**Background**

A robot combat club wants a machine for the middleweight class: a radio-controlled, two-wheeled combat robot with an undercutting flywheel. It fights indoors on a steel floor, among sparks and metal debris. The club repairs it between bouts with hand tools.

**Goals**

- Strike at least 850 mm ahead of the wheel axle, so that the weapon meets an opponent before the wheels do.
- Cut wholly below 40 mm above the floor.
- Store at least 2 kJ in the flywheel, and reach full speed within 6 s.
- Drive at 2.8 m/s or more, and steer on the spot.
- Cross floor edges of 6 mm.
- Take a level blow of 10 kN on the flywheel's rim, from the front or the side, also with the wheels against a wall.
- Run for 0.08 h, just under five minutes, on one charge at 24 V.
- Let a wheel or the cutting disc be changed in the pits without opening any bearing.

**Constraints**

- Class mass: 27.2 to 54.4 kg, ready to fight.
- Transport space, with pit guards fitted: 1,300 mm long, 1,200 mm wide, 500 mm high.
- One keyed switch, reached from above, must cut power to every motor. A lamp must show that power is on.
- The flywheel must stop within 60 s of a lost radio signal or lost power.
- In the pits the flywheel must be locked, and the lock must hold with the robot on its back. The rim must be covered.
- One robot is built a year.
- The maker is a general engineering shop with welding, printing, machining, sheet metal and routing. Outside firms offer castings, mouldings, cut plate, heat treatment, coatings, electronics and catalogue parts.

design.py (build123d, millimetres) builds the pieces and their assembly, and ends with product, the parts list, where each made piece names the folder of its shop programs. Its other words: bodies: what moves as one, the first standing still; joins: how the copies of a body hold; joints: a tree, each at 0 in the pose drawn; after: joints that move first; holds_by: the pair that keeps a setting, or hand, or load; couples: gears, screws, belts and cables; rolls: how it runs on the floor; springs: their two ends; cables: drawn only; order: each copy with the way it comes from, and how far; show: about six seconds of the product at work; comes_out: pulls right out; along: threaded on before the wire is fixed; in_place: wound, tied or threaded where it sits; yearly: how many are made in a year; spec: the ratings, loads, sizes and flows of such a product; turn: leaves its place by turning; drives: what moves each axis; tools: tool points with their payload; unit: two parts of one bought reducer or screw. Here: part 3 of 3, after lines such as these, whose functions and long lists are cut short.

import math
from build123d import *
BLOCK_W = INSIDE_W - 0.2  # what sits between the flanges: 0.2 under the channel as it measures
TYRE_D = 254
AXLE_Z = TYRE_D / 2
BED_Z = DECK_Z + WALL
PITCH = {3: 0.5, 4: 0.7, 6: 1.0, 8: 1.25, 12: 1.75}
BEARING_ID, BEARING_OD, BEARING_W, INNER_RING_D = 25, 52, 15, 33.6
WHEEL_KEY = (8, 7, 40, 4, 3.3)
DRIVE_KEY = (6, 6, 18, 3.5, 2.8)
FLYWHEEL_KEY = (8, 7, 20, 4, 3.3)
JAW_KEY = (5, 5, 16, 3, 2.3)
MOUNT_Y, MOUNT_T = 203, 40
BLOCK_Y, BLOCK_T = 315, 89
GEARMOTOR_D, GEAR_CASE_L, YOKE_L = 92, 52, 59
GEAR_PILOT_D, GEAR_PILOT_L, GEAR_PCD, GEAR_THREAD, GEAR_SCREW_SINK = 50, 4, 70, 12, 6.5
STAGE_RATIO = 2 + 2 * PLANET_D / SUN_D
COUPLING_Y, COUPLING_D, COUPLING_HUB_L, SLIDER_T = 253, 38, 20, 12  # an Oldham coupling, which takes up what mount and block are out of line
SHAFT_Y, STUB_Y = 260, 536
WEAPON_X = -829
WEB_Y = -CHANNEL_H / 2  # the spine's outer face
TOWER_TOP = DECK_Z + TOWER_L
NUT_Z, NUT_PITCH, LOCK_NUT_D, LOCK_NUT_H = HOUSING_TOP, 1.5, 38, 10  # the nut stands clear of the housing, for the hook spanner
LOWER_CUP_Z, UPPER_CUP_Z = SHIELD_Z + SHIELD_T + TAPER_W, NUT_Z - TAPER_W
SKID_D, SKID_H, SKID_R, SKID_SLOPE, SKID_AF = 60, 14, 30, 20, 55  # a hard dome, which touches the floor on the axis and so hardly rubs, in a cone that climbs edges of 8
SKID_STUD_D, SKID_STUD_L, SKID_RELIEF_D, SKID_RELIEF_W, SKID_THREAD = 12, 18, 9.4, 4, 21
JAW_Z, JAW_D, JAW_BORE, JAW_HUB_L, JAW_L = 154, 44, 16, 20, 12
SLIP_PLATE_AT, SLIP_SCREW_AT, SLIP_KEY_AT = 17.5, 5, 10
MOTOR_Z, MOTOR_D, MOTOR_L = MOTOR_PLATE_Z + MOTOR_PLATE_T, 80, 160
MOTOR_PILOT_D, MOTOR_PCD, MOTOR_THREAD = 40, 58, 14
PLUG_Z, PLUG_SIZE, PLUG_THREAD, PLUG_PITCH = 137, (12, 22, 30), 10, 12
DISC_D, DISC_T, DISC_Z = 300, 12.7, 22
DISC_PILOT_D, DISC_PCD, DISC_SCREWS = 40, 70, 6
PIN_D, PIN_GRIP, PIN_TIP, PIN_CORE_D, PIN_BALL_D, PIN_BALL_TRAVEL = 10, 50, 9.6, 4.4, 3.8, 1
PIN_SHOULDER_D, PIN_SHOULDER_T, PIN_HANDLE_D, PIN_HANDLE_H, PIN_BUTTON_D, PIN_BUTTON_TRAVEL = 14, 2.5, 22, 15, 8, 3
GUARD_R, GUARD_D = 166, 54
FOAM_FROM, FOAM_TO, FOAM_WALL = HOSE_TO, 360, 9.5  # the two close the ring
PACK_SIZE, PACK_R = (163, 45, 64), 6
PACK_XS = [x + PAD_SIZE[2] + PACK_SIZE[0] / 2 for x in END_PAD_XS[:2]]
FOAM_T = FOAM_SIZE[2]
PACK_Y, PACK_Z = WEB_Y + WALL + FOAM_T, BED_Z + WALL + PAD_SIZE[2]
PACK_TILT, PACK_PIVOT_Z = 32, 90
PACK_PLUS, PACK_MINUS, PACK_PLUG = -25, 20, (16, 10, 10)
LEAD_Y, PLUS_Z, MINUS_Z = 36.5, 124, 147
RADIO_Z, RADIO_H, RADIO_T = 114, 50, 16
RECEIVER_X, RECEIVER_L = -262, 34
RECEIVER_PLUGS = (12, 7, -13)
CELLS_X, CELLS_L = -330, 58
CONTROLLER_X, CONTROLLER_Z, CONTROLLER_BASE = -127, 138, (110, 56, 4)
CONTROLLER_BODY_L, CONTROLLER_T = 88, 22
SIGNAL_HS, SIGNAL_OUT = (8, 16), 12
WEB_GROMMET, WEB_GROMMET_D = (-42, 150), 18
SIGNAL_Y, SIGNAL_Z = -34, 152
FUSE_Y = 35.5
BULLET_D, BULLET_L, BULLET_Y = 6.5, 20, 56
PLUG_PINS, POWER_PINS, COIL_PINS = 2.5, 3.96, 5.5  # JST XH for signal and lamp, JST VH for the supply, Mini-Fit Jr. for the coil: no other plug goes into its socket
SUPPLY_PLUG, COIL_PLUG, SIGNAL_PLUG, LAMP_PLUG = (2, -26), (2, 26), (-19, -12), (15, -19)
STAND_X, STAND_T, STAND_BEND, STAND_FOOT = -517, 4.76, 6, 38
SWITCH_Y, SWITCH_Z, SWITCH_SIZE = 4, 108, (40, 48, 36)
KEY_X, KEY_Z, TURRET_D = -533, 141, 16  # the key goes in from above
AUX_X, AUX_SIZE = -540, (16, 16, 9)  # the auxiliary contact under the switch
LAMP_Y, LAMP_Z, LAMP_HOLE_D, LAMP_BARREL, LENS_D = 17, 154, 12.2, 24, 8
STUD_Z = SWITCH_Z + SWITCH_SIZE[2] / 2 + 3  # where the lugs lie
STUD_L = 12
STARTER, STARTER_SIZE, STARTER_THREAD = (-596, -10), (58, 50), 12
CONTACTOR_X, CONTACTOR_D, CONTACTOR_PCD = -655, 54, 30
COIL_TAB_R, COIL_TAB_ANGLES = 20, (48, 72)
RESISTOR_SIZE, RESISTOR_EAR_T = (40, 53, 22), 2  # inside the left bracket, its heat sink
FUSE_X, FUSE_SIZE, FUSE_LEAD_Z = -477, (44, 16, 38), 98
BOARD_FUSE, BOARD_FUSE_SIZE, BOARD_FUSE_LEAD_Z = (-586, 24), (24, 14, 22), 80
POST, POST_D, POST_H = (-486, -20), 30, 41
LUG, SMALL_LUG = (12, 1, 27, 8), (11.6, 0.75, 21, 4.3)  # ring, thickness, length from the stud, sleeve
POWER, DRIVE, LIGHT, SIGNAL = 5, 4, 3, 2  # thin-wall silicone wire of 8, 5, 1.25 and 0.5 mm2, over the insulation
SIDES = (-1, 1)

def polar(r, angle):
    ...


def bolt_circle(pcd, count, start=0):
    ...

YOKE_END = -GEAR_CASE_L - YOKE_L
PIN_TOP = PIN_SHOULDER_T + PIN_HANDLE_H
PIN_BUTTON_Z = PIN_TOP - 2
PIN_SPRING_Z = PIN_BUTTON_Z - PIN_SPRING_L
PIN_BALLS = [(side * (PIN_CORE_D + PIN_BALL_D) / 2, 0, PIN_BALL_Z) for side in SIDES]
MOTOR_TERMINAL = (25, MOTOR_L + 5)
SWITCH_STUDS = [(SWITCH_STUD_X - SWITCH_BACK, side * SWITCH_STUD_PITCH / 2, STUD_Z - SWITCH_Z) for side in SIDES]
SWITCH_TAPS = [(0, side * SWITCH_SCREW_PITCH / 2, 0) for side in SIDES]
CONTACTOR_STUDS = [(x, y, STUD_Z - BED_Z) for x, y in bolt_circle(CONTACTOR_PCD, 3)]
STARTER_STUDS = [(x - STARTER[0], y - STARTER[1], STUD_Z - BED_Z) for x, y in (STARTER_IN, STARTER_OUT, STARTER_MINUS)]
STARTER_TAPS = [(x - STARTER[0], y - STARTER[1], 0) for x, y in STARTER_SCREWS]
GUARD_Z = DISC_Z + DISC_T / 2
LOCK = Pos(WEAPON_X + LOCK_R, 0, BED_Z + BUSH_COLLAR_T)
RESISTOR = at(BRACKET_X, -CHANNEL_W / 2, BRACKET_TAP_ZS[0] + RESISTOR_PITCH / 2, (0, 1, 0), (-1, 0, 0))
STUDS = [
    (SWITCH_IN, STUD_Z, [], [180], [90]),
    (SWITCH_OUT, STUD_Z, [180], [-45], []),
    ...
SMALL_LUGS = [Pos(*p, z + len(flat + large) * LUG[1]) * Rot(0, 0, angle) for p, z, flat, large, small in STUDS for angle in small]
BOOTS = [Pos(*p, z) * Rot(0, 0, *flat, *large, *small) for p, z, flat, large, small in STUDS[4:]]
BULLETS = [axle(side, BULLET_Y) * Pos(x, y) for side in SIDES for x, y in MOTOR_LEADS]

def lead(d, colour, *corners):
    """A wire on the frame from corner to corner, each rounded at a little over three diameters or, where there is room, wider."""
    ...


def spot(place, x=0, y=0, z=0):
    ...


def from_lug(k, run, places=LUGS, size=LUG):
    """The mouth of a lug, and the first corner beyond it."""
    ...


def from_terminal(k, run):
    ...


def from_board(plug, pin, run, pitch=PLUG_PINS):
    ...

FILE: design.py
def from_resistor(side, run):
    return [spot(RESISTOR, RESISTOR_SIZE[0] / 2 + out, side * RESISTOR_SIZE[1] / 4, RESISTOR_SIZE[2] / 2) for out in (0, run)]


def from_coil_tab(k, run):
    x, y = polar(COIL_TAB_R, COIL_TAB_ANGLES[k])
    return [(CONTACTOR_X + x, y, TAB_Z + out) for out in (0, run)]


def from_board_fuse(way, run):
    return [(BOARD_FUSE[0] + way * (BOARD_FUSE_SIZE[0] / 2 + out), BOARD_FUSE[1], BOARD_FUSE_LEAD_Z) for out in (0, run)]


def from_bullet(k, run):
    return [spot(BULLETS[k], z=-out) for out in (0, run)]


def from_receiver(x, run):
    return [(RECEIVER_X + x, WEB_Y - FOAM_T - RADIO_T / 2, RADIO_Z + RADIO_H / 2 + 3 + out) for out in (0, run)]


def pack_plug(k, pole, along=0, up=0):
    """The middle of a plug's front (-1), rear (1) or top face."""
    return PACK_XS[k] + pole + along * PACK_PLUG[0] / 2, LEAD_Y, PLUS_Z + up * PACK_PLUG[2] / 2


def to_weapon_plug(side):
    """From the boom's floor up through the cord grip."""
    return [(PLUG_X, side * PLUG_PITCH / 2, z) for z in (FLOOR_LEAD_Z, PLUG_Z - PLUG_SIZE[2] / 2)]


PLUG_X = WEAPON_X + BLOCK_W / 2 + PLUG_SIZE[0] / 2
SIGNAL_X = CONTROLLER_X - CONTROLLER_BODY_L / 2
LAMP_X = STAND_X - LAMP_BARREL
TAB_Z = STUD_Z + 5
AUX_Z = SWITCH_Z - (SWITCH_SIZE[2] + AUX_SIZE[2]) / 2
FLOOR_LEAD_Z = BED_Z + POWER

# 24 V rail: two 12 V 7.2 Ah packs in series (50 mOhm), 100 A fuse, main switch, returns on the minus post; 8 mm2 leads, every stud under a boot.
#   A fight draws about 50 A on average, so the packs last five minutes with a third in hand. The peak is 120 A for some seconds, at which the rail keeps 18 V and the fuse holds.
#   Left and right motor, 32 A rated, held to 60 A each: channels 1 and 2 of the controller, which also brakes them; 5 mm2 leads with a bullet plug at the motor.
#   Weapon motor, 50 A rated: 70 A fuse, soft starter, link, the contactor's make contact, and the 90 A plug on the spindle housing; 8 mm2 leads.
#     The starter holds it to 80 A (6 N m, at speed in 4 s), gives way to the wheels under 18 V, and cuts out after 6 s of stall or when hot.
#   Weapon brake: the contactor's break contact lays the motor across 1 ohm (22 A at first; 1.25 mm2 leads), which stops the disc in under 30 s with no supply.
#   Weapon board and lamp (15 mA): from the switch's live stud through a 2 A fuse and the switch's auxiliary contact; 0.5 mm2 leads and a 1.25 mm2 return.
#   Contactor coil, 0.5 A: the MOSFET on the weapon board, which has its own 1 A fuse and 5 V regulator and lets go when the pulses stop.
#   The main switch is the stop: it parts the packs from all three motors, and its auxiliary contact drops the contactor, so the disc is braked and can't feed the rail.
# 4.8 V rail: four cells, 0.1 A, for the receiver alone, switched by their plug; channels 1 and 2 go to the controller and channel 3 to the weapon board.
# There are no encoders or fans. Each radio lead has a pulse and a ground core and is drawn as one wire
CABLES = [
    lead(POWER, "red", pack_plug(0, PACK_PLUS, -1), (-418, LEAD_Y, PLUS_Z), (-440, FUSE_Y, FUSE_LEAD_Z), (FUSE_X + FUSE_SIZE[0] / 2, FUSE_Y, FUSE_LEAD_Z)),
    lead(POWER, "red", (FUSE_X - FUSE_SIZE[0] / 2, FUSE_Y, FUSE_LEAD_Z), (-602, FUSE_Y, FUSE_LEAD_Z), *from_lug(0, 25)[::-1]),
    lead(POWER, "red", pack_plug(0, PACK_MINUS, 1), (-258, LEAD_Y, PLUS_Z), (-225, LEAD_Y, 104), (-192, LEAD_Y, PLUS_Z), pack_plug(1, PACK_PLUS, -1)),
    lead(POWER, "black", pack_plug(1, PACK_MINUS, up=1), (PACK_XS[1] + PACK_MINUS, LEAD_Y, MINUS_Z), (-424, LEAD_Y, MINUS_Z), *from_lug(4, 14)[::-1]),
    lead(POWER, "white", *from_lug(6, 10), *from_lug(2, 10)[::-1]),
    lead(POWER, "white", *from_lug(1, 40), (-430, -58, 116), (-365, -58, 148), (-305, -58, 164), (-228, -58, 156), (-198, -66, 122), *from_terminal(0, 22)[::-1]),
    lead(POWER, "white", *from_lug(5, 20), (-430, -65, 110), (-362, -65, 138), (-300, -65, 146), (-262, -65, 122), (-190, -73, 118), *from_terminal(1, 29)[::-1]),
    lead(POWER, "white", *from_lug(7, 26), (-654, -34, 205), (-705, -17, 170), (-732, -16, FLOOR_LEAD_Z), *to_weapon_plug(1)),
    lead(POWER, "white", *from_lug(3, 21), (-628, -40, 228), (-700, -32, 205), (-724, -32, FLOOR_LEAD_Z), *to_weapon_plug(-1)),
    lead(LIGHT, "black", *from_lug(3, 13, SMALL_LUGS, SMALL_LUG), (-660, 40, 175), *from_resistor(-1, 16)[::-1]),
    lead(LIGHT, "black", *from_lug(1, 12, SMALL_LUGS, SMALL_LUG), *from_resistor(1, 22)[::-1]),
    *[lead(POWER, colour, (PLUG_X, y, PLUG_Z + PLUG_SIZE[2] / 2), (PLUG_X, y, MOTOR_Z + MOTOR_TERMINAL[1]), (WEAPON_X + MOTOR_TERMINAL[0], y, MOTOR_Z + MOTOR_TERMINAL[1]))
      for colour, y in (("dark red", PLUG_PITCH / 2), ("black", -PLUG_PITCH / 2))],
    *[lead(DRIVE, "white", spot(place, z=MOUNT_Y + YOKE_END - BULLET_Y), spot(place, z=BULLET_L)) for place in BULLETS],

    lead(DRIVE, "green", *from_bullet(0, 16), (-8, -40, 180), (-70, -56, 172), *from_terminal(4, 22)[::-1]),
    lead(DRIVE, "teal", *from_bullet(1, 16), (-60, -46, 163), *from_terminal(5, 18)[::-1]),
    lead(DRIVE, "red", *from_bullet(2, 16), (-110, 44, 188), (-110, 44, 152), (WEB_GROMMET[0], 44, 152), (WEB_GROMMET[0], -74, 152), (-110, -74, 146), *from_terminal(2, 30)[::-1]),
    lead(DRIVE, "orange", *from_bullet(3, 16), (-75, 38, 186), (-75, 38, 147), (WEB_GROMMET[0], 38, 147), (WEB_GROMMET[0], -68, 147), (-100, -68, 140), *from_terminal(3, 24)[::-1]),
    *[lead(SIGNAL, colour, *[(x, WEB_Y - FOAM_T - RADIO_T / 2, RADIO_Z + side * PLUG_PINS / 2) for x in (CELLS_X + CELLS_L / 2, RECEIVER_X - RECEIVER_L / 2)])
      for colour, side in (("red", 1), ("black", -1))],
    *[lead(SIGNAL, "white", *from_receiver(x, run), (-200, WEB_Y - SIGNAL_OUT, CONTROLLER_Z + high), (SIGNAL_X, WEB_Y - SIGNAL_OUT, CONTROLLER_Z + high))
      for x, run, high in zip(RECEIVER_PLUGS, (10, 16), SIGNAL_HS)],
    lead(SIGNAL, "orange", *from_receiver(RECEIVER_PLUGS[2], 14), (-380, SIGNAL_Y, SIGNAL_Z), (-432, SIGNAL_Y, SIGNAL_Z), *from_board(SIGNAL_PLUG, 0, 24)[::-1]),
    lead(SIGNAL, "red", *from_lug(0, 8, SMALL_LUGS, SMALL_LUG), (-616, 42, 126), *from_board_fuse(-1, 18)[::-1]),
    lead(SIGNAL, "red", *from_board_fuse(1, 9), *[(AUX_X - AUX_SIZE[0] / 2 - out, SWITCH_Y, AUX_Z) for out in (9, 0)]),
    lead(SIGNAL, "red", (AUX_X, SWITCH_Y - AUX_SIZE[1] / 2, AUX_Z), (AUX_X, -28, AUX_Z), (-511, -27, AUX_Z), (-511, -22, 154), *from_board(SUPPLY_PLUG, 0, 50)[::-1]),
    lead(LIGHT, "light blue", *from_board(SUPPLY_PLUG, 1, 24, POWER_PINS), (-440, 2, 132), (-442, -45, 134), (-438, -78, 122), (-458, -76, 76), (-496, -74, 76), *from_lug(2, 34, SMALL_LUGS, SMALL_LUG)[::-1]),
    *[lead(SIGNAL, colour, *from_board(COIL_PLUG, k, 38, COIL_PINS), (-470, 14 + 5 * k, 118), (-505, 38 + 3 * k, 140), (-600, 38 + 3 * k, 146 + 3 * k), *from_coil_tab(k, 16 + 3 * k)[::-1])
      for k, colour in enumerate(("yellow", "green"))],
    *[lead(1.5, colour, *from_board(LAMP_PLUG, k, 40), (-505, 35 + 3 * k, LAMP_Z), (LAMP_X - 8 - 5 * k, 35 + 3 * k, LAMP_Z), *[(x, LAMP_Y + y, LAMP_Z) for x in (LAMP_X - 8 - 5 * k, LAMP_X)])
      for k, (colour, y) in enumerate((("red", 2.4), ("black", -2.4)))],
]


# Parts list and order of assembly

def made(folder, material="aluminium 6061-T6", finish="aluminium"):
    return {"folder": folder, "material": material, "finish": finish}


def bought(name, material, finish, grams, **more):
    return {"bought": name, "material": material, "finish": finish, "grams": grams, **more}


def thread(male, d, start, way, length, pitch=None):
    return {"male": male, "d": d, "pitch": pitch or PITCH[d], "from": list(start), "to": list(Vector(start) + Vector(way) * length)}


def stud_threads(points):
    return [thread(False, 6, p, (0, 0, -1), STUD_L) for p in points]


def key_name(key):
    return f"parallel key DIN6885 A {key[0]} x {key[1]} x {key[2]}, steel C45"


def copies(name, first, last=None):
    return [f"{name}-{k}" for k in range(first, (last or first) + 1)]


def put(names, way, travel):
    return {"put": [names] if isinstance(names, str) else names, "from": list(way), "travel": travel}


def first(*names):
    return {"put": list(names)}


GEARMOTOR = "planetary gearbox motor 24 V 650 W (S2 3 min), 16:1, 240 rpm, 22 N m"
WEAPON_MOTOR = "permanent-magnet DC motor 24 V 1 kW (S2 3 min), 2500 rpm, 3.8 N m"
WHEEL_PEAK, WEAPON_PEAK, SLIP_TORQUE = 41, 6, 15  # N m: at the controller's 60 A, at the starter's 80 A, and in a blow
SLICK = "foam-filled slick tyre 10 x 3.50-4"
JAW_COUPLING = f"jaw coupling 44, 25 N m, with friction torque limiter set to {SLIP_TORQUE} N m, bores 16 with keyways"
OLDHAM = "Oldham coupling 38 x 52, bores 20 with keyways, 50 N m, 1 mm offset"
TAPER_BEARING = "taper roller bearing 30205, 25 x 52 x 16.25"
LOCK_PIN = "push-button ball lock pin, 10 across, grip 50, stainless"
MAIN_SWITCH = "battery isolator switch 48 V 200 A with auxiliary contact, quarter turn by hex key"
LAMP = "red LED power lamp 24 V 15 mA in an M12 x 1 metal bezel"
GEAR_THREADS = [thread(False, 6, (x, y, 0), (0, 0, -1), GEAR_THREAD) for x, y in bolt_circle(GEAR_PCD, 4, 45)]
FROM_ABOVE, FROM_BELOW, FROM_FRONT, FROM_REAR, FROM_LEFT, FROM_RIGHT = (0, 0, 1), (0, 0, -1), (-1, 0, 0), (1, 0, 0), (0, -1, 0), (0, 1, 0)
HANDS = ((1, -1, "left"), (2, 1, "right"))


def wheel_copies(n):
    single = ("Output carrier", "Coupling slider", "Wheel shaft", "Wheel inner spacer", "Shaft circlip", "Hub spacer", "Wheel key", "Wheel hub", "Tyre", "Tyre fill", "Wheel washer", "Cross screw")
    pairs = [copy for name in ("Drive key", "Coupling hub", "Coupling set screw", "Inner ring", "Rim half") for copy in copies(name, 2 * n - 1, 2 * n)]
    return [f"{name}-{n}" for name in single] + pairs + copies("Rim screw", 4 * n - 3, 4 * n)


def drive_steps(n, side, hand):
    out, inward = (0, side, 0), (0, -side, 0)
    return [
        {"group": f"{hand} motor", "steps": [
            first(f"{hand.title()} gear case-1", *[f"{name}-{n}" for name in ("Motor yoke", "Brush cap", "Armature", "First carrier", "Output carrier")]),
            put(f"Drive key-{2 * n - 1}", FROM_ABOVE, 50),
            put(f"Coupling hub-{2 * n - 1}", out, 30),
            put(f"Coupling set screw-{2 * n - 1}", FROM_ABOVE, 40),
            put(f"Motor mount-{n}", out, 60),
            put(copies("Gearbox screw", 4 * n - 3, 4 * n), out, 60)]},
        put(f"@{hand} motor", FROM_ABOVE, 120),
        put(copies("Block screw", 8 * n - 7, 8 * n - 4), FROM_BELOW, 40),
        put(f"Side screw-{n}", FROM_FRONT, 30),
        put(f"Coupling slider-{n}", out, 20),
        {"group": f"{hand} axle", "steps": [
            first(f"Wheel shaft-{n}"),
            put([f"Inner ring-{2 * n - 1}", f"Outer ring-{2 * n - 1}"], out, 230),
            put(f"Wheel inner spacer-{n}", out, 210),
            put(f"Bearing block-{n}", inward, 150),
            put(f"Wheel bearing spacer-{n}", out, 210),
            put([f"Inner ring-{2 * n}", f"Outer ring-{2 * n}"], out, 160),
            put(f"Bore circlip-{n}", out, 150),
            put(f"Shaft circlip-{n}", out, 150),
            put(f"Block set screw-{n}", FROM_ABOVE, 40),
            put(f"Drive key-{2 * n}", FROM_ABOVE, 50),
            put(f"Coupling hub-{2 * n}", inward, 30),
            put(f"Coupling set screw-{2 * n}", FROM_ABOVE, 40)]},
        put(f"@{hand} axle", out, 200),
        put(copies("Block screw", 8 * n - 3, 8 * n), FROM_BELOW, 40),
        put(f"Hub spacer-{n}", out, 150),
        put(f"Wheel key-{n}", FROM_ABOVE, 60),
        {"group": f"{hand} wheel", "steps": [
            first(f"Wheel hub-{n}"),
            put(f"Rim half-{2 * n - 1}", out, 100),
            put([f"Tyre-{n}", f"Tyre fill-{n}"], out, 100),
            put(f"Rim half-{2 * n}", out, 60),
            put(copies("Rim screw", 4 * n - 3, 4 * n), out, 60)]},
        put(f"@{hand} wheel", out, 140),
        put(f"Wheel washer-{n}", out, 50),
        put(f"Cross screw-{n}", FROM_ABOVE, 30),
    ]


def hinge(name, moves, point, axis, **more):
    return {"name": name, "type": "hinge", "on": "frame", "moves": moves, "at": list(point), "axis": list(axis), **more}


def pulled_off(name, point, way, travel):
    return {"name": name, "type": "slide", "on": "frame", "moves": name, "at": list(point), "axis": list(way), "range": [0, travel], "loose": True}


def in_lock_pin(name, point, way, travel, **more):
    return {"name": name, "type": "slide", "on": "lock pin", "moves": name, "at": list(spot(LOCK, *point)), "axis": list(way), "range": [0, travel], **more}


def past_resistor(*names):
    """From above, and the last part of the way in under the brake resistor."""
    return {"put": list(names), "path": [[0, 0, 20], [0, 10, 0], [0, 0, 180]]}


PIN_DRAW = 65
UNLOCKED = {"lock button": PIN_BUTTON_TRAVEL, "lock ball 1": PIN_BALL_TRAVEL, "lock ball 2": PIN_BALL_TRAVEL}
FOAM_WAY = (*polar(1, (FOAM_FROM + FOAM_TO) / 2), 0)
PACK_WAY = (0, *polar(1, 90 - PACK_TILT))
PACK_TURN = {"at": [0, PACK_Y + PACK_SIZE[1], PACK_PIVOT_Z], "axis": [-1, 0, 0], "angle": PACK_TILT}
ALL_BOOTS = ["Supply boot-1", "Switch boot-1", "Starter boot-1", "Post boot-1", *copies("Boot", 1, len(BOOTS))]

product = {
    "name": "Middleweight combat robot",
    "yearly": 1,
    "pieces": {
        "Cross channel": made("cross_channel"),
        "Boom": made("boom"),
        "Gusset": made("gusset"),
        "Spine": made("spine"),
        "Bulkhead": made("bulkhead"),
        "Bracket": made("bracket"),
        "Tower half": made("tower_half"),
        "Tower cap": made("tower_cap"),
        "Steady plate": made("steady_plate"),
        "Motor mount": made("motor_mount"),
        "Bearing block": made("bearing_block"),
        "Wheel shaft": made("wheel_shaft", "alloy steel 42CrMo4", "bright steel"),
        "Wheel bearing spacer": made("wheel_bearing_spacer"),
        "Wheel inner spacer": made("wheel_inner_spacer", "steel C45", "bright steel"),
        "Hub spacer": made("hub_spacer"),
        "Wheel hub": made("wheel_hub"),
        "Rim half": made("rim_half"),
        "Spindle housing": made("spindle_housing"),
        "Spindle inner spacer": made("spindle_inner_spacer", "steel C45", "bright steel"),
        "Spindle": {**made("spindle", "alloy steel 42CrMo4", "bright steel"), "threads": [
            thread(True, BEARING_ID, (0, 0, NUT_Z + 1), (0, 0, 1), JAW_Z - NUT_Z - 1, NUT_PITCH), thread(False, SKID_STUD_D, (0, 0, SKID_H), (0, 0, 1), SKID_THREAD)]},
        "Flywheel hub": made("flywheel_hub", "alloy steel 42CrMo4", "bright steel"),
        "Flywheel": made("flywheel", "wear steel 450 HB", "bright steel"),
        "Skid": {**made("skid", "alloy steel 42CrMo4", "bright steel"), "threads": [thread(True, SKID_STUD_D, (0, 0, SKID_H + SKID_RELIEF_W), (0, 0, 1), SKID_STUD_L - SKID_RELIEF_W)]},
        "Motor tube": made("motor_tube", finish="black anodised aluminium"),
        "Motor plate": made("motor_plate"),
        "Lock bush": made("lock_bush", "steel C45", "bright steel"),
        "Switch stand": made("switch_stand", "aluminium 5052-H32"),
        "Weapon board": made("weapon_board", "FR4", "green plastic"),
        "Battery pad": made("battery_pad", "rubber", "black rubber"),
        "Battery stop": made("battery_stop"),
        "Left gear case": bought(GEARMOTOR, "aluminium", "#d9d2bd paint", 620, threads=GEAR_THREADS),
        "Right gear case": bought(GEARMOTOR, "aluminium", "#2b2a30 paint", 620, threads=GEAR_THREADS),
        "Motor yoke": bought(GEARMOTOR, "steel", "#d9d2bd paint", 1050),
        "Brush cap": bought(GEARMOTOR, "aluminium", "black paint", 250),
        "Armature": bought(GEARMOTOR, "steel and copper", "copper", 1250),
        "First carrier": bought(GEARMOTOR, "steel", "bright steel", 270),
        "Output carrier": bought(GEARMOTOR, "steel", "bright steel", 440),
        "Weapon stator": bought(WEAPON_MOTOR, "steel", "black paint", 2000, threads=[thread(False, 6, (x, y, 0), (0, 0, 1), MOTOR_THREAD) for x, y in bolt_circle(MOTOR_PCD, 4)]),
        "Weapon rotor": bought(WEAPON_MOTOR, "steel and copper", "copper", 1650),
        "Jaw hub": bought(JAW_COUPLING, "aluminium", "aluminium", 95, threads=[thread(False, 6, (JAW_D / 2, 0, -JAW_HUB_L / 2), (-1, 0, 0), 11.5)]),
        "Spider": bought(JAW_COUPLING, "TPU", "red plastic", 8),
        "Slip hub": bought(JAW_COUPLING, "steel", "blackened steel", 195, threads=[thread(False, 6, (JAW_D / 2, 0, SLIP_SCREW_AT), (-1, 0, 0), 11.5)]),
        "Slip lining": bought(JAW_COUPLING, "friction lining", "dark brown plastic", 5),
        "Slip flange": bought(JAW_COUPLING, "steel", "blackened steel", 135),
        "Coupling hub": bought(OLDHAM, "steel C45", "yellow zinc steel", 130, threads=[thread(False, 6, (COUPLING_D / 2, 0, -COUPLING_HUB_L / 2), (-1, 0, 0), 6.2)]),
        "Coupling slider": bought(OLDHAM, "bronze", "bronze", 85),
        "Lock pin": bought(LOCK_PIN, "stainless steel 304", "stainless steel", 37),
        "Lock handle": bought(LOCK_PIN, "pa6", "black plastic", 5.9),
        "Lock button": bought(LOCK_PIN, "stainless steel 304", "blackened steel", 7.5),
        "Lock ball": bought(LOCK_PIN, "stainless steel 420", "stainless steel", 0.2),
        "Lock spring": bought(LOCK_PIN, "stainless spring steel 301", "stainless steel", 0.2),
        "Tyre": bought(SLICK, "rubber", "#29262b rubber", 950),
        "Tyre fill": bought(SLICK, "polyurethane foam", "#b9ab86 plastic", 750),
        "Inner ring": {"bought": "BEARING 6205"},
        "Outer ring": {"bought": "BEARING 6205"},
        "Bearing cup": bought(TAPER_BEARING, "bearing steel 100Cr6", "ground steel", 50),
        "Bearing cone": bought(TAPER_BEARING, "bearing steel 100Cr6", "ground steel", 100),
        "Bearing shield": bought("steel grease shield (Nilos ring) 30205 AV", "steel", "zinc steel", 4.5),
        "Bore circlip": bought("bore circlip DIN 472 52 x 2, groove 55 x 2.15", "spring steel", "blackened spring steel", 8.8),
        "Shaft circlip": bought("shaft circlip DIN 471 25 x 1.2, groove 23.9 x 1.3", "spring steel", "blackened spring steel", 1.8),
        "Wheel washer": bought("shim ring 25 x 35 x 1, steel, DIN 988", "steel", "bright steel", 3.7),
        "Spindle nut": bought("self-locking bearing nut GUK M25 x 1.5", "steel", "zinc steel", 35, threads=[thread(False, BEARING_ID, (0, 0, 0), (0, 0, 1), LOCK_NUT_H, NUT_PITCH)]),
        "Drive key": bought(key_name(DRIVE_KEY), "steel C45", "bright steel", 4.7),
        "Wheel key": bought(key_name(WHEEL_KEY), "steel C45", "bright steel", 16.8),
        "Flywheel key": bought(key_name(FLYWHEEL_KEY), "steel C45", "bright steel", 8),
        "Jaw key": bought(key_name(JAW_KEY), "steel C45", "bright steel", 2.9),
        "Hose guard": bought("slit corrugated conduit 54 mm, 430 long", "HDPE", "black plastic", 75, flexible=True),
        "Foam guard": bought("slit foam pipe lagging 35 x 9.5, 615 long", "foam", "#33323a rubber", 26),
        "Battery pack": bought("NiMH battery pack 12 V 7.2 Ah, 10S2P high-current sub-C, with keyed plugs", "NiMH cells in shrink sleeve", "black plastic", 1250),
        "Battery tie": bought("releasable black cable tie 7.6 x 300, nylon, 220 N", "pa66", "black plastic", 4.3, flexible=True),
        "Radio tie": bought("black cable tie 4.8 x 200, nylon, 220 N", "pa66", "black plastic", 1.4, flexible=True),
        **{name: bought("self-adhesive foam pad 30 x 40 x 3", "foam", "black rubber", 0.5) for name in ("Battery foam", "Radio foam")},
        "Receiver": bought("radio control receiver 2.4 GHz, 4.8 V, 3 channels, with failsafe", "ABS", "black plastic", 30),
        "Receiver cells": bought("NiCd receiver battery 4.8 V 0.6 Ah, 4 x AA, with keyed plug", "NiCd cells in shrink sleeve", "black plastic", 95),
        "Controller": bought("dual reversing motor speed controller 12 to 36 V, 2 x 60 A, radio inputs, with failsafe", "aluminium", "#1b2140 paint", 260),
        "Main switch": bought(MAIN_SWITCH, "PA6-GF30", "white plastic", 120, threads=stud_threads(SWITCH_STUDS) + [thread(False, 4, p, (-1, 0, 0), 11) for p in SWITCH_TAPS]),
        "Switch spindle": bought(MAIN_SWITCH, "steel", "blackened steel", 12),
        "Contactor": bought("DC changeover contactor 100 A, coil 24 V 12 W, holds down to 12 V", "PBT-GF30 V0", "black plastic", 420, threads=stud_threads(CONTACTOR_STUDS)),
        "Soft starter": bought("DC motor soft starter 12 to 36 V, limit 80 A, with freewheel diode and stall, heat and low-voltage cut-back", "aluminium", "black paint", 280,
                               threads=stud_threads(STARTER_STUDS) + [thread(False, 4, p, (0, 0, 1), STARTER_THREAD) for p in STARTER_TAPS]),
        "Weapon fuse": bought("MIDI fuse 32 V 70 A, M6 eyes", "copper, tinned", "brown plastic", 4),
        "Link": bought("sleeved copper link 100 A, M6 eyes 30 apart", "copper, tinned", "red plastic", 3),
        "Brake resistor": bought("aluminium-clad braking resistor 1 ohm 100 W, with leads", "aluminium", "aluminium", 120),
        **{name: bought(f"push-on terminal boot M6, {ways}", "silicone", finish, 2) for name, ways, finish in (
            ("Boot", "one way", "black rubber"), ("Supply boot", "two ways at 90", "black rubber"), ("Switch boot", "two ways at 135", "black rubber"),
            ("Starter boot", "three ways", "black rubber"), ("Post boot", "four ways", "white rubber"))},
        "Fuse": bought("MIDI fuse 32 V 100 A in covered holder", "PA6-GF30 V0", "white plastic", 45),
        "Minus post": bought("insulated terminal post, tapped M6, 200 A", "PBT-GF30 V0", "white plastic", 55, threads=stud_threads([(0, 0, POST_H)]) + [thread(False, 6, (0, 0, 0), (0, 0, 1), 12)]),
        "Lamp": bought(LAMP, "brass, nickel-plated", "nickel", 12, threads=[thread(True, 12, (0, 0, 0), (0, 0, -1), 22, 1)]),
        "Lamp lens": bought(LAMP, "PC", "red plastic", 0.2),
        "Lamp nut": bought(LAMP, "brass, nickel-plated", "nickel", 1.7, threads=[thread(False, 12, (0, 0, 0), (0, 0, 1), 2.5, 1)]),
        "Board fuse": bought("mini blade fuse 32 V 2 A in covered holder", "PA6-GF30 V0", "black plastic", 10),
        "Lug": bought("crimp lug M6, 10 mm2, in yellow heat-shrink", "copper, tinned", "yellow plastic", 3.5),
        "Small lug": bought("insulated crimp ring terminal M6, 0.5 to 1.5 mm2", "copper, tinned", "red plastic", 0.9),
        "Motor plug": bought("4 mm bullet connector pair in heat-shrink, 70 A", "brass, gold-plated", "blue plastic", 2),
        "Cord grip": bought("cord grip for two 5 mm leads, nylon, two M4", "pa66", "natural white nylon", 4),
        "Weapon plug": bought("keyed two-pole power connector pair, 90 A", "pa66", "light grey plastic", 18),
        "Grommet": bought("push-in rubber grommet 12 x 8 for a 6.35 mm panel", "rubber", "black rubber", 1.3, flexible=True),
        "Spine grommet": bought("push-in rubber grommet 18 x 14 for a 6.35 mm panel", "rubber", "black rubber", 2, flexible=True),
        "Board spacer": bought("round spacer M3 x 5, bore 3.2, outside 6, nylon", "pa6", "natural white nylon", 0.1),
        "Cross screw": {"bought": "ISO4762 M6x20", "finish": "zinc steel"},
        "Tower screw": {"bought": "ISO10642 M6x16", "finish": "zinc steel"},
        "Side screw": {"bought": "ISO7380 M6x16", "finish": "zinc steel"},
        "Block set screw": {"bought": "ISO4026 M8x30", "finish": "zinc steel"},
        **{name: {"bought": "ISO10642 M6x20", "finish": "zinc steel"} for name in ("Bracket screw", "Tower foot screw")},
        **{name: {"bought": "ISO7380 M6x8", "finish": "zinc steel"} for name in ("Gusset screw", "Resistor screw")},
        **{name: {"bought": size} for size, names in {
            "ISO4762 M8x16": ["Housing screw"],
            "ISO4762 M8x25": ["Frame bolt", "Block screw"],
            "ISO4762 M8x30": ["Cross bolt"],
            "ISO4762 M8x45": ["Stop bolt"],
            "ISO4762 M6x12": ["Terminal screw"],
            "ISO4762 M6x16": ["Post screw"],
            "ISO4762 M6x20": ["Rim screw", "Motor screw"],
            "ISO4762 M6x45": ["Gearbox screw"],
            "ISO4762 M6x100": ["Tie bolt"],
            "ISO4762 M4x10": ["Controller screw", "Stand screw", "Ear screw"],
            "ISO4762 M4x12": ["Switch screw"],
            "ISO4762 M4x16": ["Starter screw"],
            "ISO4762 M4x20": ["Grip screw"],
            "ISO4762 M3x12": ["Board screw"],
            "ISO4762 M3x20": ["Plug screw"],
            "ISO7380 M8x25": ["Flywheel screw"],
            "ISO7380 M8x30": ["Boom bolt"],
            "ISO7380 M8x35": ["Root bolt"],
            "ISO4026 M6x6": ["Coupling set screw"],
            "ISO4026 M6x10": ["Jaw set screw"],
            "ISO7040 M8": ["Frame nut", "Boom nut"],
            "ISO7040 M6": ["Bracket nut"],
            "DIN137 M6": ["Terminal washer"],
        }.items() for name in names},
    },
    "bodies": {
        "frame": ["Cross channel-1"],
        **{f"{hand} wheel": wheel_copies(n) for n, side, hand in HANDS},
        **{f"{hand} carrier": [f"First carrier-{n}"] for n, side, hand in HANDS},
        **{f"{hand} armature": [f"Armature-{n}"] for n, side, hand in HANDS},
        "flywheel": ["Flywheel-1", "Flywheel hub-1", "Flywheel key-1", "Spindle-1", "Spindle inner spacer-1", "Spindle nut-1", "Skid-1", "Spider-1", "Weapon rotor-1",
                     "Bearing shield-1", "Slip hub-1", "Slip flange-1", "Jaw hub-1", *copies("Flywheel screw", 1, DISC_SCREWS),
                     *[copy for name in ("Bearing cone", "Slip lining", "Jaw key", "Jaw set screw") for copy in copies(name, 1, 2)]],
        "switch": ["Switch spindle-1"],
        "lock pin": ["Lock pin-1", "Lock handle-1", "Lock spring-1"],
        "lock button": ["Lock button-1"],
        **{f"lock ball {k}": [f"Lock ball-{k}"] for k in (1, 2)},
        "hose guard": ["Hose guard-1"],
        "foam guard": ["Foam guard-1"],
    },
    "joins": [
        *[[f"Inner ring-{k}", f"Wheel shaft-{(k + 1) // 2}", "press"] for k in range(1, 5)],
        *[[cup, "Spindle housing-1", "press"] for cup in copies("Bearing cup", 1, 2)],
        ["Bearing cone-1", "Spindle-1", "press"],
        ["Lock bush-1", "Boom-1", "press"],
        ["Lock handle-1", "Lock pin-1", "press"],
        *[[boot, f"Terminal screw-{k}", "press"] for k, boot in enumerate(ALL_BOOTS, 1)],
        *[[f"Tyre-{(k + 1) // 2}", f"Rim half-{k}", "press"] for k in range(1, 5)],
        *[[pad, "Spine-1", "glue"] for pad in copies("Battery pad", 1, 4) + copies("Battery foam", 1, 4) + copies("Radio foam", 1, 2)],
        *[[f"Battery pad-{k}", back, "glue"] for k, back in enumerate(("Bulkhead-1", "Battery pack-2", "Battery stop-1"), 5)],
        *[[f"Battery tie-{k}", held, "tie"] for k in range(1, 5) for held in ("Spine-1", f"Battery pack-{(k + 1) // 2}")],
        *[[f"Radio tie-{k}", held, "tie"] for k, radio in enumerate(("Receiver cells-1", "Receiver-1"), 1) for held in (radio, "Spine-1")],
        *[[f"Bore circlip-{k}", f"Bearing block-{k}", "snap"] for k in (1, 2)],
        *[[f"Shaft circlip-{k}", f"Wheel shaft-{k}", "snap"] for k in (1, 2)],
        *[[ring, "Bulkhead-1", "snap"] for ring in copies("Grommet", 1, 3)],
        ["Spine grommet-1", "Spine-1", "snap"],
    ],
    "joints": [
        *[hinge(f"{hand} {part}", f"{hand} {part}", (0, side * y, AXLE_Z), (0, -1, 0)) for n, side, hand in HANDS
          for part, y in (("wheel", BLOCK_Y + BLOCK_T / 2), ("carrier", MOUNT_Y - GEAR_CASE_L + 14), ("armature", MOUNT_Y + YOKE_END))],
        hinge("flywheel", "flywheel", (WEAPON_X, 0, (LOWER_CUP_Z + UPPER_CUP_Z) / 2), (0, 0, -1), after={**UNLOCKED, "lock pin": PIN_DRAW}),
        hinge("main switch", "switch", (KEY_X, SWITCH_Y, KEY_Z - 10), (0, 0, -1), range=[0, 90], holds_by=["Switch spindle-1", "Main switch-1"]),
        {"name": "lock pin", "type": "slide", "on": "frame", "moves": "lock pin", "at": list(spot(LOCK)), "axis": list(FROM_ABOVE), "range": [0, PIN_DRAW],
         "comes_out": True, "holds_by": "hand", "after": UNLOCKED},
        in_lock_pin("lock button", (0, 0, PIN_TOP), FROM_BELOW, PIN_BUTTON_TRAVEL),
        *[in_lock_pin(f"lock ball {k}", p, (-side, 0, 0), PIN_BALL_TRAVEL, after={"lock button": PIN_BUTTON_TRAVEL}) for k, (side, p) in enumerate(zip(SIDES, PIN_BALLS), 1)],
        pulled_off("hose guard", (WEAPON_X, GUARD_R, GUARD_Z), FROM_RIGHT, 380),
        pulled_off("foam guard", (WEAPON_X, -GUARD_R, GUARD_Z), FOAM_WAY, 160),
    ],
    "couples": [
        *[{"follows": f"{hand} carrier", "drive": f"{hand} wheel", "ratio": STAGE_RATIO, "between": [f"First carrier-{n}", f"Output carrier-{n}"], "unit": True} for n, side, hand in HANDS],
        *[{"follows": f"{hand} armature", "drive": f"{hand} carrier", "ratio": STAGE_RATIO, "between": [f"Armature-{n}", f"First carrier-{n}"], "unit": True} for n, side, hand in HANDS],
    ],
    "springs": [{"copy": "Lock spring-1", "from": ["lock pin", list(spot(LOCK, z=PIN_SPRING_Z))], "to": ["lock button", list(spot(LOCK, z=PIN_BUTTON_Z))]}],
    "drives": [
        *[{"joint": f"{hand} wheel", "by": [f"Motor yoke-{n}", f"Armature-{n}"], "rated": 22, "peak": WHEEL_PEAK, "speed": 240 * 6} for n, side, hand in HANDS],
        {"joint": "flywheel", "by": ["Weapon stator-1", "Weapon rotor-1"], "rated": 3.8, "peak": WEAPON_PEAK, "speed": 2500 * 6},
    ],
    "tools": [{"on": "Flywheel-1", "at": [WEAPON_X - DISC_D / 2, 0, GUARD_Z], "payload_kg": 0}],
    "rolls": {"along": [-1, 0, 0], "wheels": [[f"{hand} wheel", f"Tyre-{n}"] for n, side, hand in HANDS]},
    "cables": CABLES,
    "order": [
        first("Gusset-1"),
        put(copies("Gusset screw", 1, 2), FROM_ABOVE, 20),
        put("Cross channel-1", FROM_ABOVE, 60),
        {"group": "boom", "steps": [first("Boom-1"), put("Lock bush-1", FROM_ABOVE, 70)]},
        put("@boom", FROM_ABOVE, 80),
        put(copies("Cross bolt", 1, 10), FROM_BELOW, 40),
        put(copies("Boom bolt", 1, 10) + copies("Frame nut", 1, 10), FROM_ABOVE, 70),
        put(copies("Boom nut", 1, 10), FROM_BELOW, 30),
        {"group": "spine", "steps": [
            first("Spine-1"),
            put("Spine grommet-1", FROM_LEFT, 20),
            put("Controller-1", FROM_LEFT, 30),
            put(copies("Controller screw", 1, 4), FROM_LEFT, 40)]},
        put("@spine", FROM_ABOVE, 60),
        {"put": ["Boom bolt-11", *copies("Root bolt", 1, 4)], "path": [[0, 0, 70], [0, 60, 0]]},
        {"put": ["Battery stop-1"], "path": [[10, 0, 0], [0, 0, 9], [0, 42, 0], [0, 0, 100]]},
        put("Stop bolt-1", FROM_BELOW, 50),
        {"put": ["Frame nut-13"], "path": [[0, 0, 16], [0, 50, 0], [0, 0, 80]]},
        put(copies("Boom nut", 11, 15), FROM_BELOW, 30),
        {"put": copies("Battery pad", 1, 4), "path": [[0, 0, 40], [0, 60, 0]]},
        {"put": copies("Battery foam", 1, 4), "path": [[0, 10, 0], [0, 0, 20], [0, 60, 0]]},
        {"group": "bulkhead", "steps": [
            first("Bulkhead-1"),
            put(copies("Grommet", 1, 3), FROM_REAR, 20),
            put(copies("Board spacer", 1, 4), FROM_FRONT, 50),
            put("Weapon board-1", FROM_FRONT, 50),
            put(copies("Board screw", 1, 4), FROM_FRONT, 50)]},
        put("@bulkhead", FROM_ABOVE, 120),
        put(copies("Frame bolt", 1, 2), FROM_BELOW, 40),
        {"put": copies("Frame nut", 11, 12), "path": [[0, 0, 14], [-40, 0, 0], [0, 0, 100]]},
        {"put": ["Battery pad-5"], "path": [[10, 0, 0], [0, 0, 12], [0, 70, 0]]},
        {"put": ["Battery pad-7"], "path": [[-4, 0, 0], [0, 0, 12], [0, 70, 0]]},
        {"group": "brake", "steps": [
            first("Bracket-1"),
            put("Brake resistor-1", FROM_RIGHT, 20),
            put(copies("Resistor screw", 1, 2), FROM_RIGHT, 30)]},
        put("@brake", FROM_LEFT, 40),
        put("Bracket-2", FROM_RIGHT, 40),
        *[step for n, side, hand in HANDS for step in (
            put(copies("Bracket screw", 4 * n - 3, 4 * n), (0, side, 0), 60),
            {"put": copies("Bracket nut", 4 * n - 3, 4 * n), "path": [[0, -25 * side, 0], [0, 0, 180]]})],
        put(copies("Radio foam", 1, 2), FROM_ABOVE, 100),
        put(["Receiver cells-1", "Receiver-1"], FROM_ABOVE, 100),
        {"put": copies("Radio tie", 1, 2), "in_place": "tied"},
        *[step for hand in HANDS for step in drive_steps(*hand)],
        {"group": "housing", "steps": [
            first("Spindle housing-1"),
            put("Bearing cup-1", FROM_BELOW, 30),
            put("Bearing cup-2", FROM_ABOVE, 30),
            put("Weapon plug-1", FROM_REAR, 20),
            put("Plug screw-1", FROM_REAR, 30),
            put("Cord grip-1", FROM_REAR, 20),
            put(copies("Grip screw", 1, 2), FROM_REAR, 30)]},
        put("@housing", FROM_ABOVE, 70),
        put(copies("Housing screw", 1, 4), FROM_BELOW, 30),
        {"group": "rotor", "steps": [
            first("Spindle-1"),
            put("Flywheel key-1", FROM_REAR, 20),
            put("Flywheel hub-1", FROM_ABOVE, 170),
            put("Bearing shield-1", FROM_ABOVE, 140),
            put("Bearing cone-1", FROM_ABOVE, 140),
            put("Spindle inner spacer-1", FROM_ABOVE, 120),
            put("Flywheel-1", FROM_BELOW, 40),
            put(copies("Flywheel screw", 1, DISC_SCREWS), FROM_BELOW, 40),
            put("Skid-1", FROM_BELOW, 30)]},
        put("@rotor", FROM_BELOW, 190),
        put("Bearing cone-2", FROM_ABOVE, 60),
        put("Spindle nut-1", FROM_ABOVE, 50),
        put("Jaw key-1", FROM_REAR, 20),
        put(["Slip hub-1", "Slip flange-1", *copies("Slip lining", 1, 2)], FROM_ABOVE, 40),
        put("Jaw set screw-1", FROM_REAR, 20),
        put("Spider-1", FROM_ABOVE, 20),
        put("Motor tube-1", FROM_ABOVE, 60),
        {"group": "weapon motor", "steps": [
            first("Weapon stator-1", "Weapon rotor-1"),
            put("Jaw key-2", FROM_REAR, 50),
            put("Motor plate-1", FROM_BELOW, 40),
            put(copies("Motor screw", 1, 4), FROM_BELOW, 40),
            put("Jaw hub-1", FROM_BELOW, 30),
            put("Jaw set screw-2", FROM_REAR, 40)]},
        put("@weapon motor", FROM_ABOVE, 50),
        put(copies("Tie bolt", 1, 4), FROM_ABOVE, 270),
        put("Tower half-1", FROM_LEFT, 60),
        put(copies("Tower foot screw", 1, 2) + copies("Tower screw", 1, 2), FROM_LEFT, 30),
        put("Steady plate-1", FROM_ABOVE, 130),
        put("Tower cap-1", FROM_ABOVE, 30),
        put(copies("Tower screw", 5, 6) + copies("Tower screw", 9, 10), FROM_LEFT, 30),
        put("Tower half-2", FROM_RIGHT, 60),
        put(copies("Tower foot screw", 3, 4) + [copy for k in (3, 7, 11) for copy in copies("Tower screw", k, k + 1)], FROM_RIGHT, 30),
        put("Switch stand-1", FROM_ABOVE, 120),
        put(copies("Stand screw", 1, 2), FROM_ABOVE, 120),
        put(["Main switch-1", "Switch spindle-1"], FROM_FRONT, 30),
        put(copies("Switch screw", 1, 2), FROM_REAR, 20),
        put(["Contactor-1", "Fuse-1", "Board fuse-1", "Minus post-1"], FROM_ABOVE, 190),
        put(copies("Ear screw", 1, 6), FROM_ABOVE, 190),
        {"put": ["Soft starter-1"], "path": [[0, 0, 40], [0, 10, 0], [0, 0, 150]]},
        put(["Post screw-1", *copies("Starter screw", 1, 2)], FROM_BELOW, 30),
        past_resistor("Weapon fuse-1", "Link-1", *[f"Lug-{k}" for k in (1, 3, 5, 8)]),
        past_resistor(*[f"Lug-{k}" for k in (2, 4, 6)]),
        put("Lug-7", FROM_ABOVE, 130),
        put(copies("Small lug", 1, 4), FROM_ABOVE, 130),
        put(copies("Terminal washer", 1, len(STUDS)), FROM_ABOVE, 130),
        put(copies("Terminal screw", 1, len(STUDS)), FROM_ABOVE, 130),
        past_resistor(*ALL_BOOTS),
        put(["Lamp-1", "Lamp lens-1"], FROM_REAR, 40),
        put("Lamp nut-1", FROM_FRONT, 30),
        put(copies("Motor plug", 1, 4), FROM_ABOVE, 40),
        put(["Lock pin-1", "Lock handle-1", "Lock spring-1", "Lock button-1", *copies("Lock ball", 1, 2)], FROM_ABOVE, 100),  # with its button held down
        {**put("Battery pack-1", PACK_WAY, 110), "turn": PACK_TURN},
        {"group": "rear pack", "steps": [first("Battery pack-2"), put("Battery pad-6", FROM_FRONT, 20)]},
        {**put("@rear pack", PACK_WAY, 110), "turn": PACK_TURN},
        {"put": copies("Battery tie", 1, 4), "in_place": "tied"},
        put("Hose guard-1", FROM_RIGHT, 380),
        put("Foam guard-1", FOAM_WAY, 160),
    ],
    "show": [
        {"move": UNLOCKED, "seconds": 0.2},
        {"move": {"hose guard": 380, "foam guard": 160, "lock pin": PIN_DRAW}, "seconds": 1},
        {"move": {"main switch": 90}, "seconds": 0.4},
        {"move": {"flywheel": 720}, "seconds": 1},
        {"move": {"roll": 700, "flywheel": 2880}, "seconds": 2, "steady": True},
        {"move": {"roll": 0, "flywheel": 4680}, "seconds": 1.6, "steady": True},
    ],
    "spec": {
        "grams": 52000, "volts": 24, "run_hours": 0.08, "size": [TYRE_D / 2 - WEAPON_X + GUARD_R + GUARD_D / 2, 2 * STUB_Y, TOWER_TOP],
        # A blow of 20 g on the rim, which puts 14 kN on the lower bearing (static rating 33.5 kN), and each drive's greatest torque
        "loads": [{"on": "Flywheel-1", "newtons": 10000, "way": [1, 0, 0], "at": [WEAPON_X - DISC_D / 2, 0, GUARD_Z]},
                  *[{"joint": f"{hand} wheel", "newton_metres": WHEEL_PEAK} for n, side, hand in HANDS], {"joint": "flywheel", "newton_metres": SLIP_TORQUE}],
    },
}
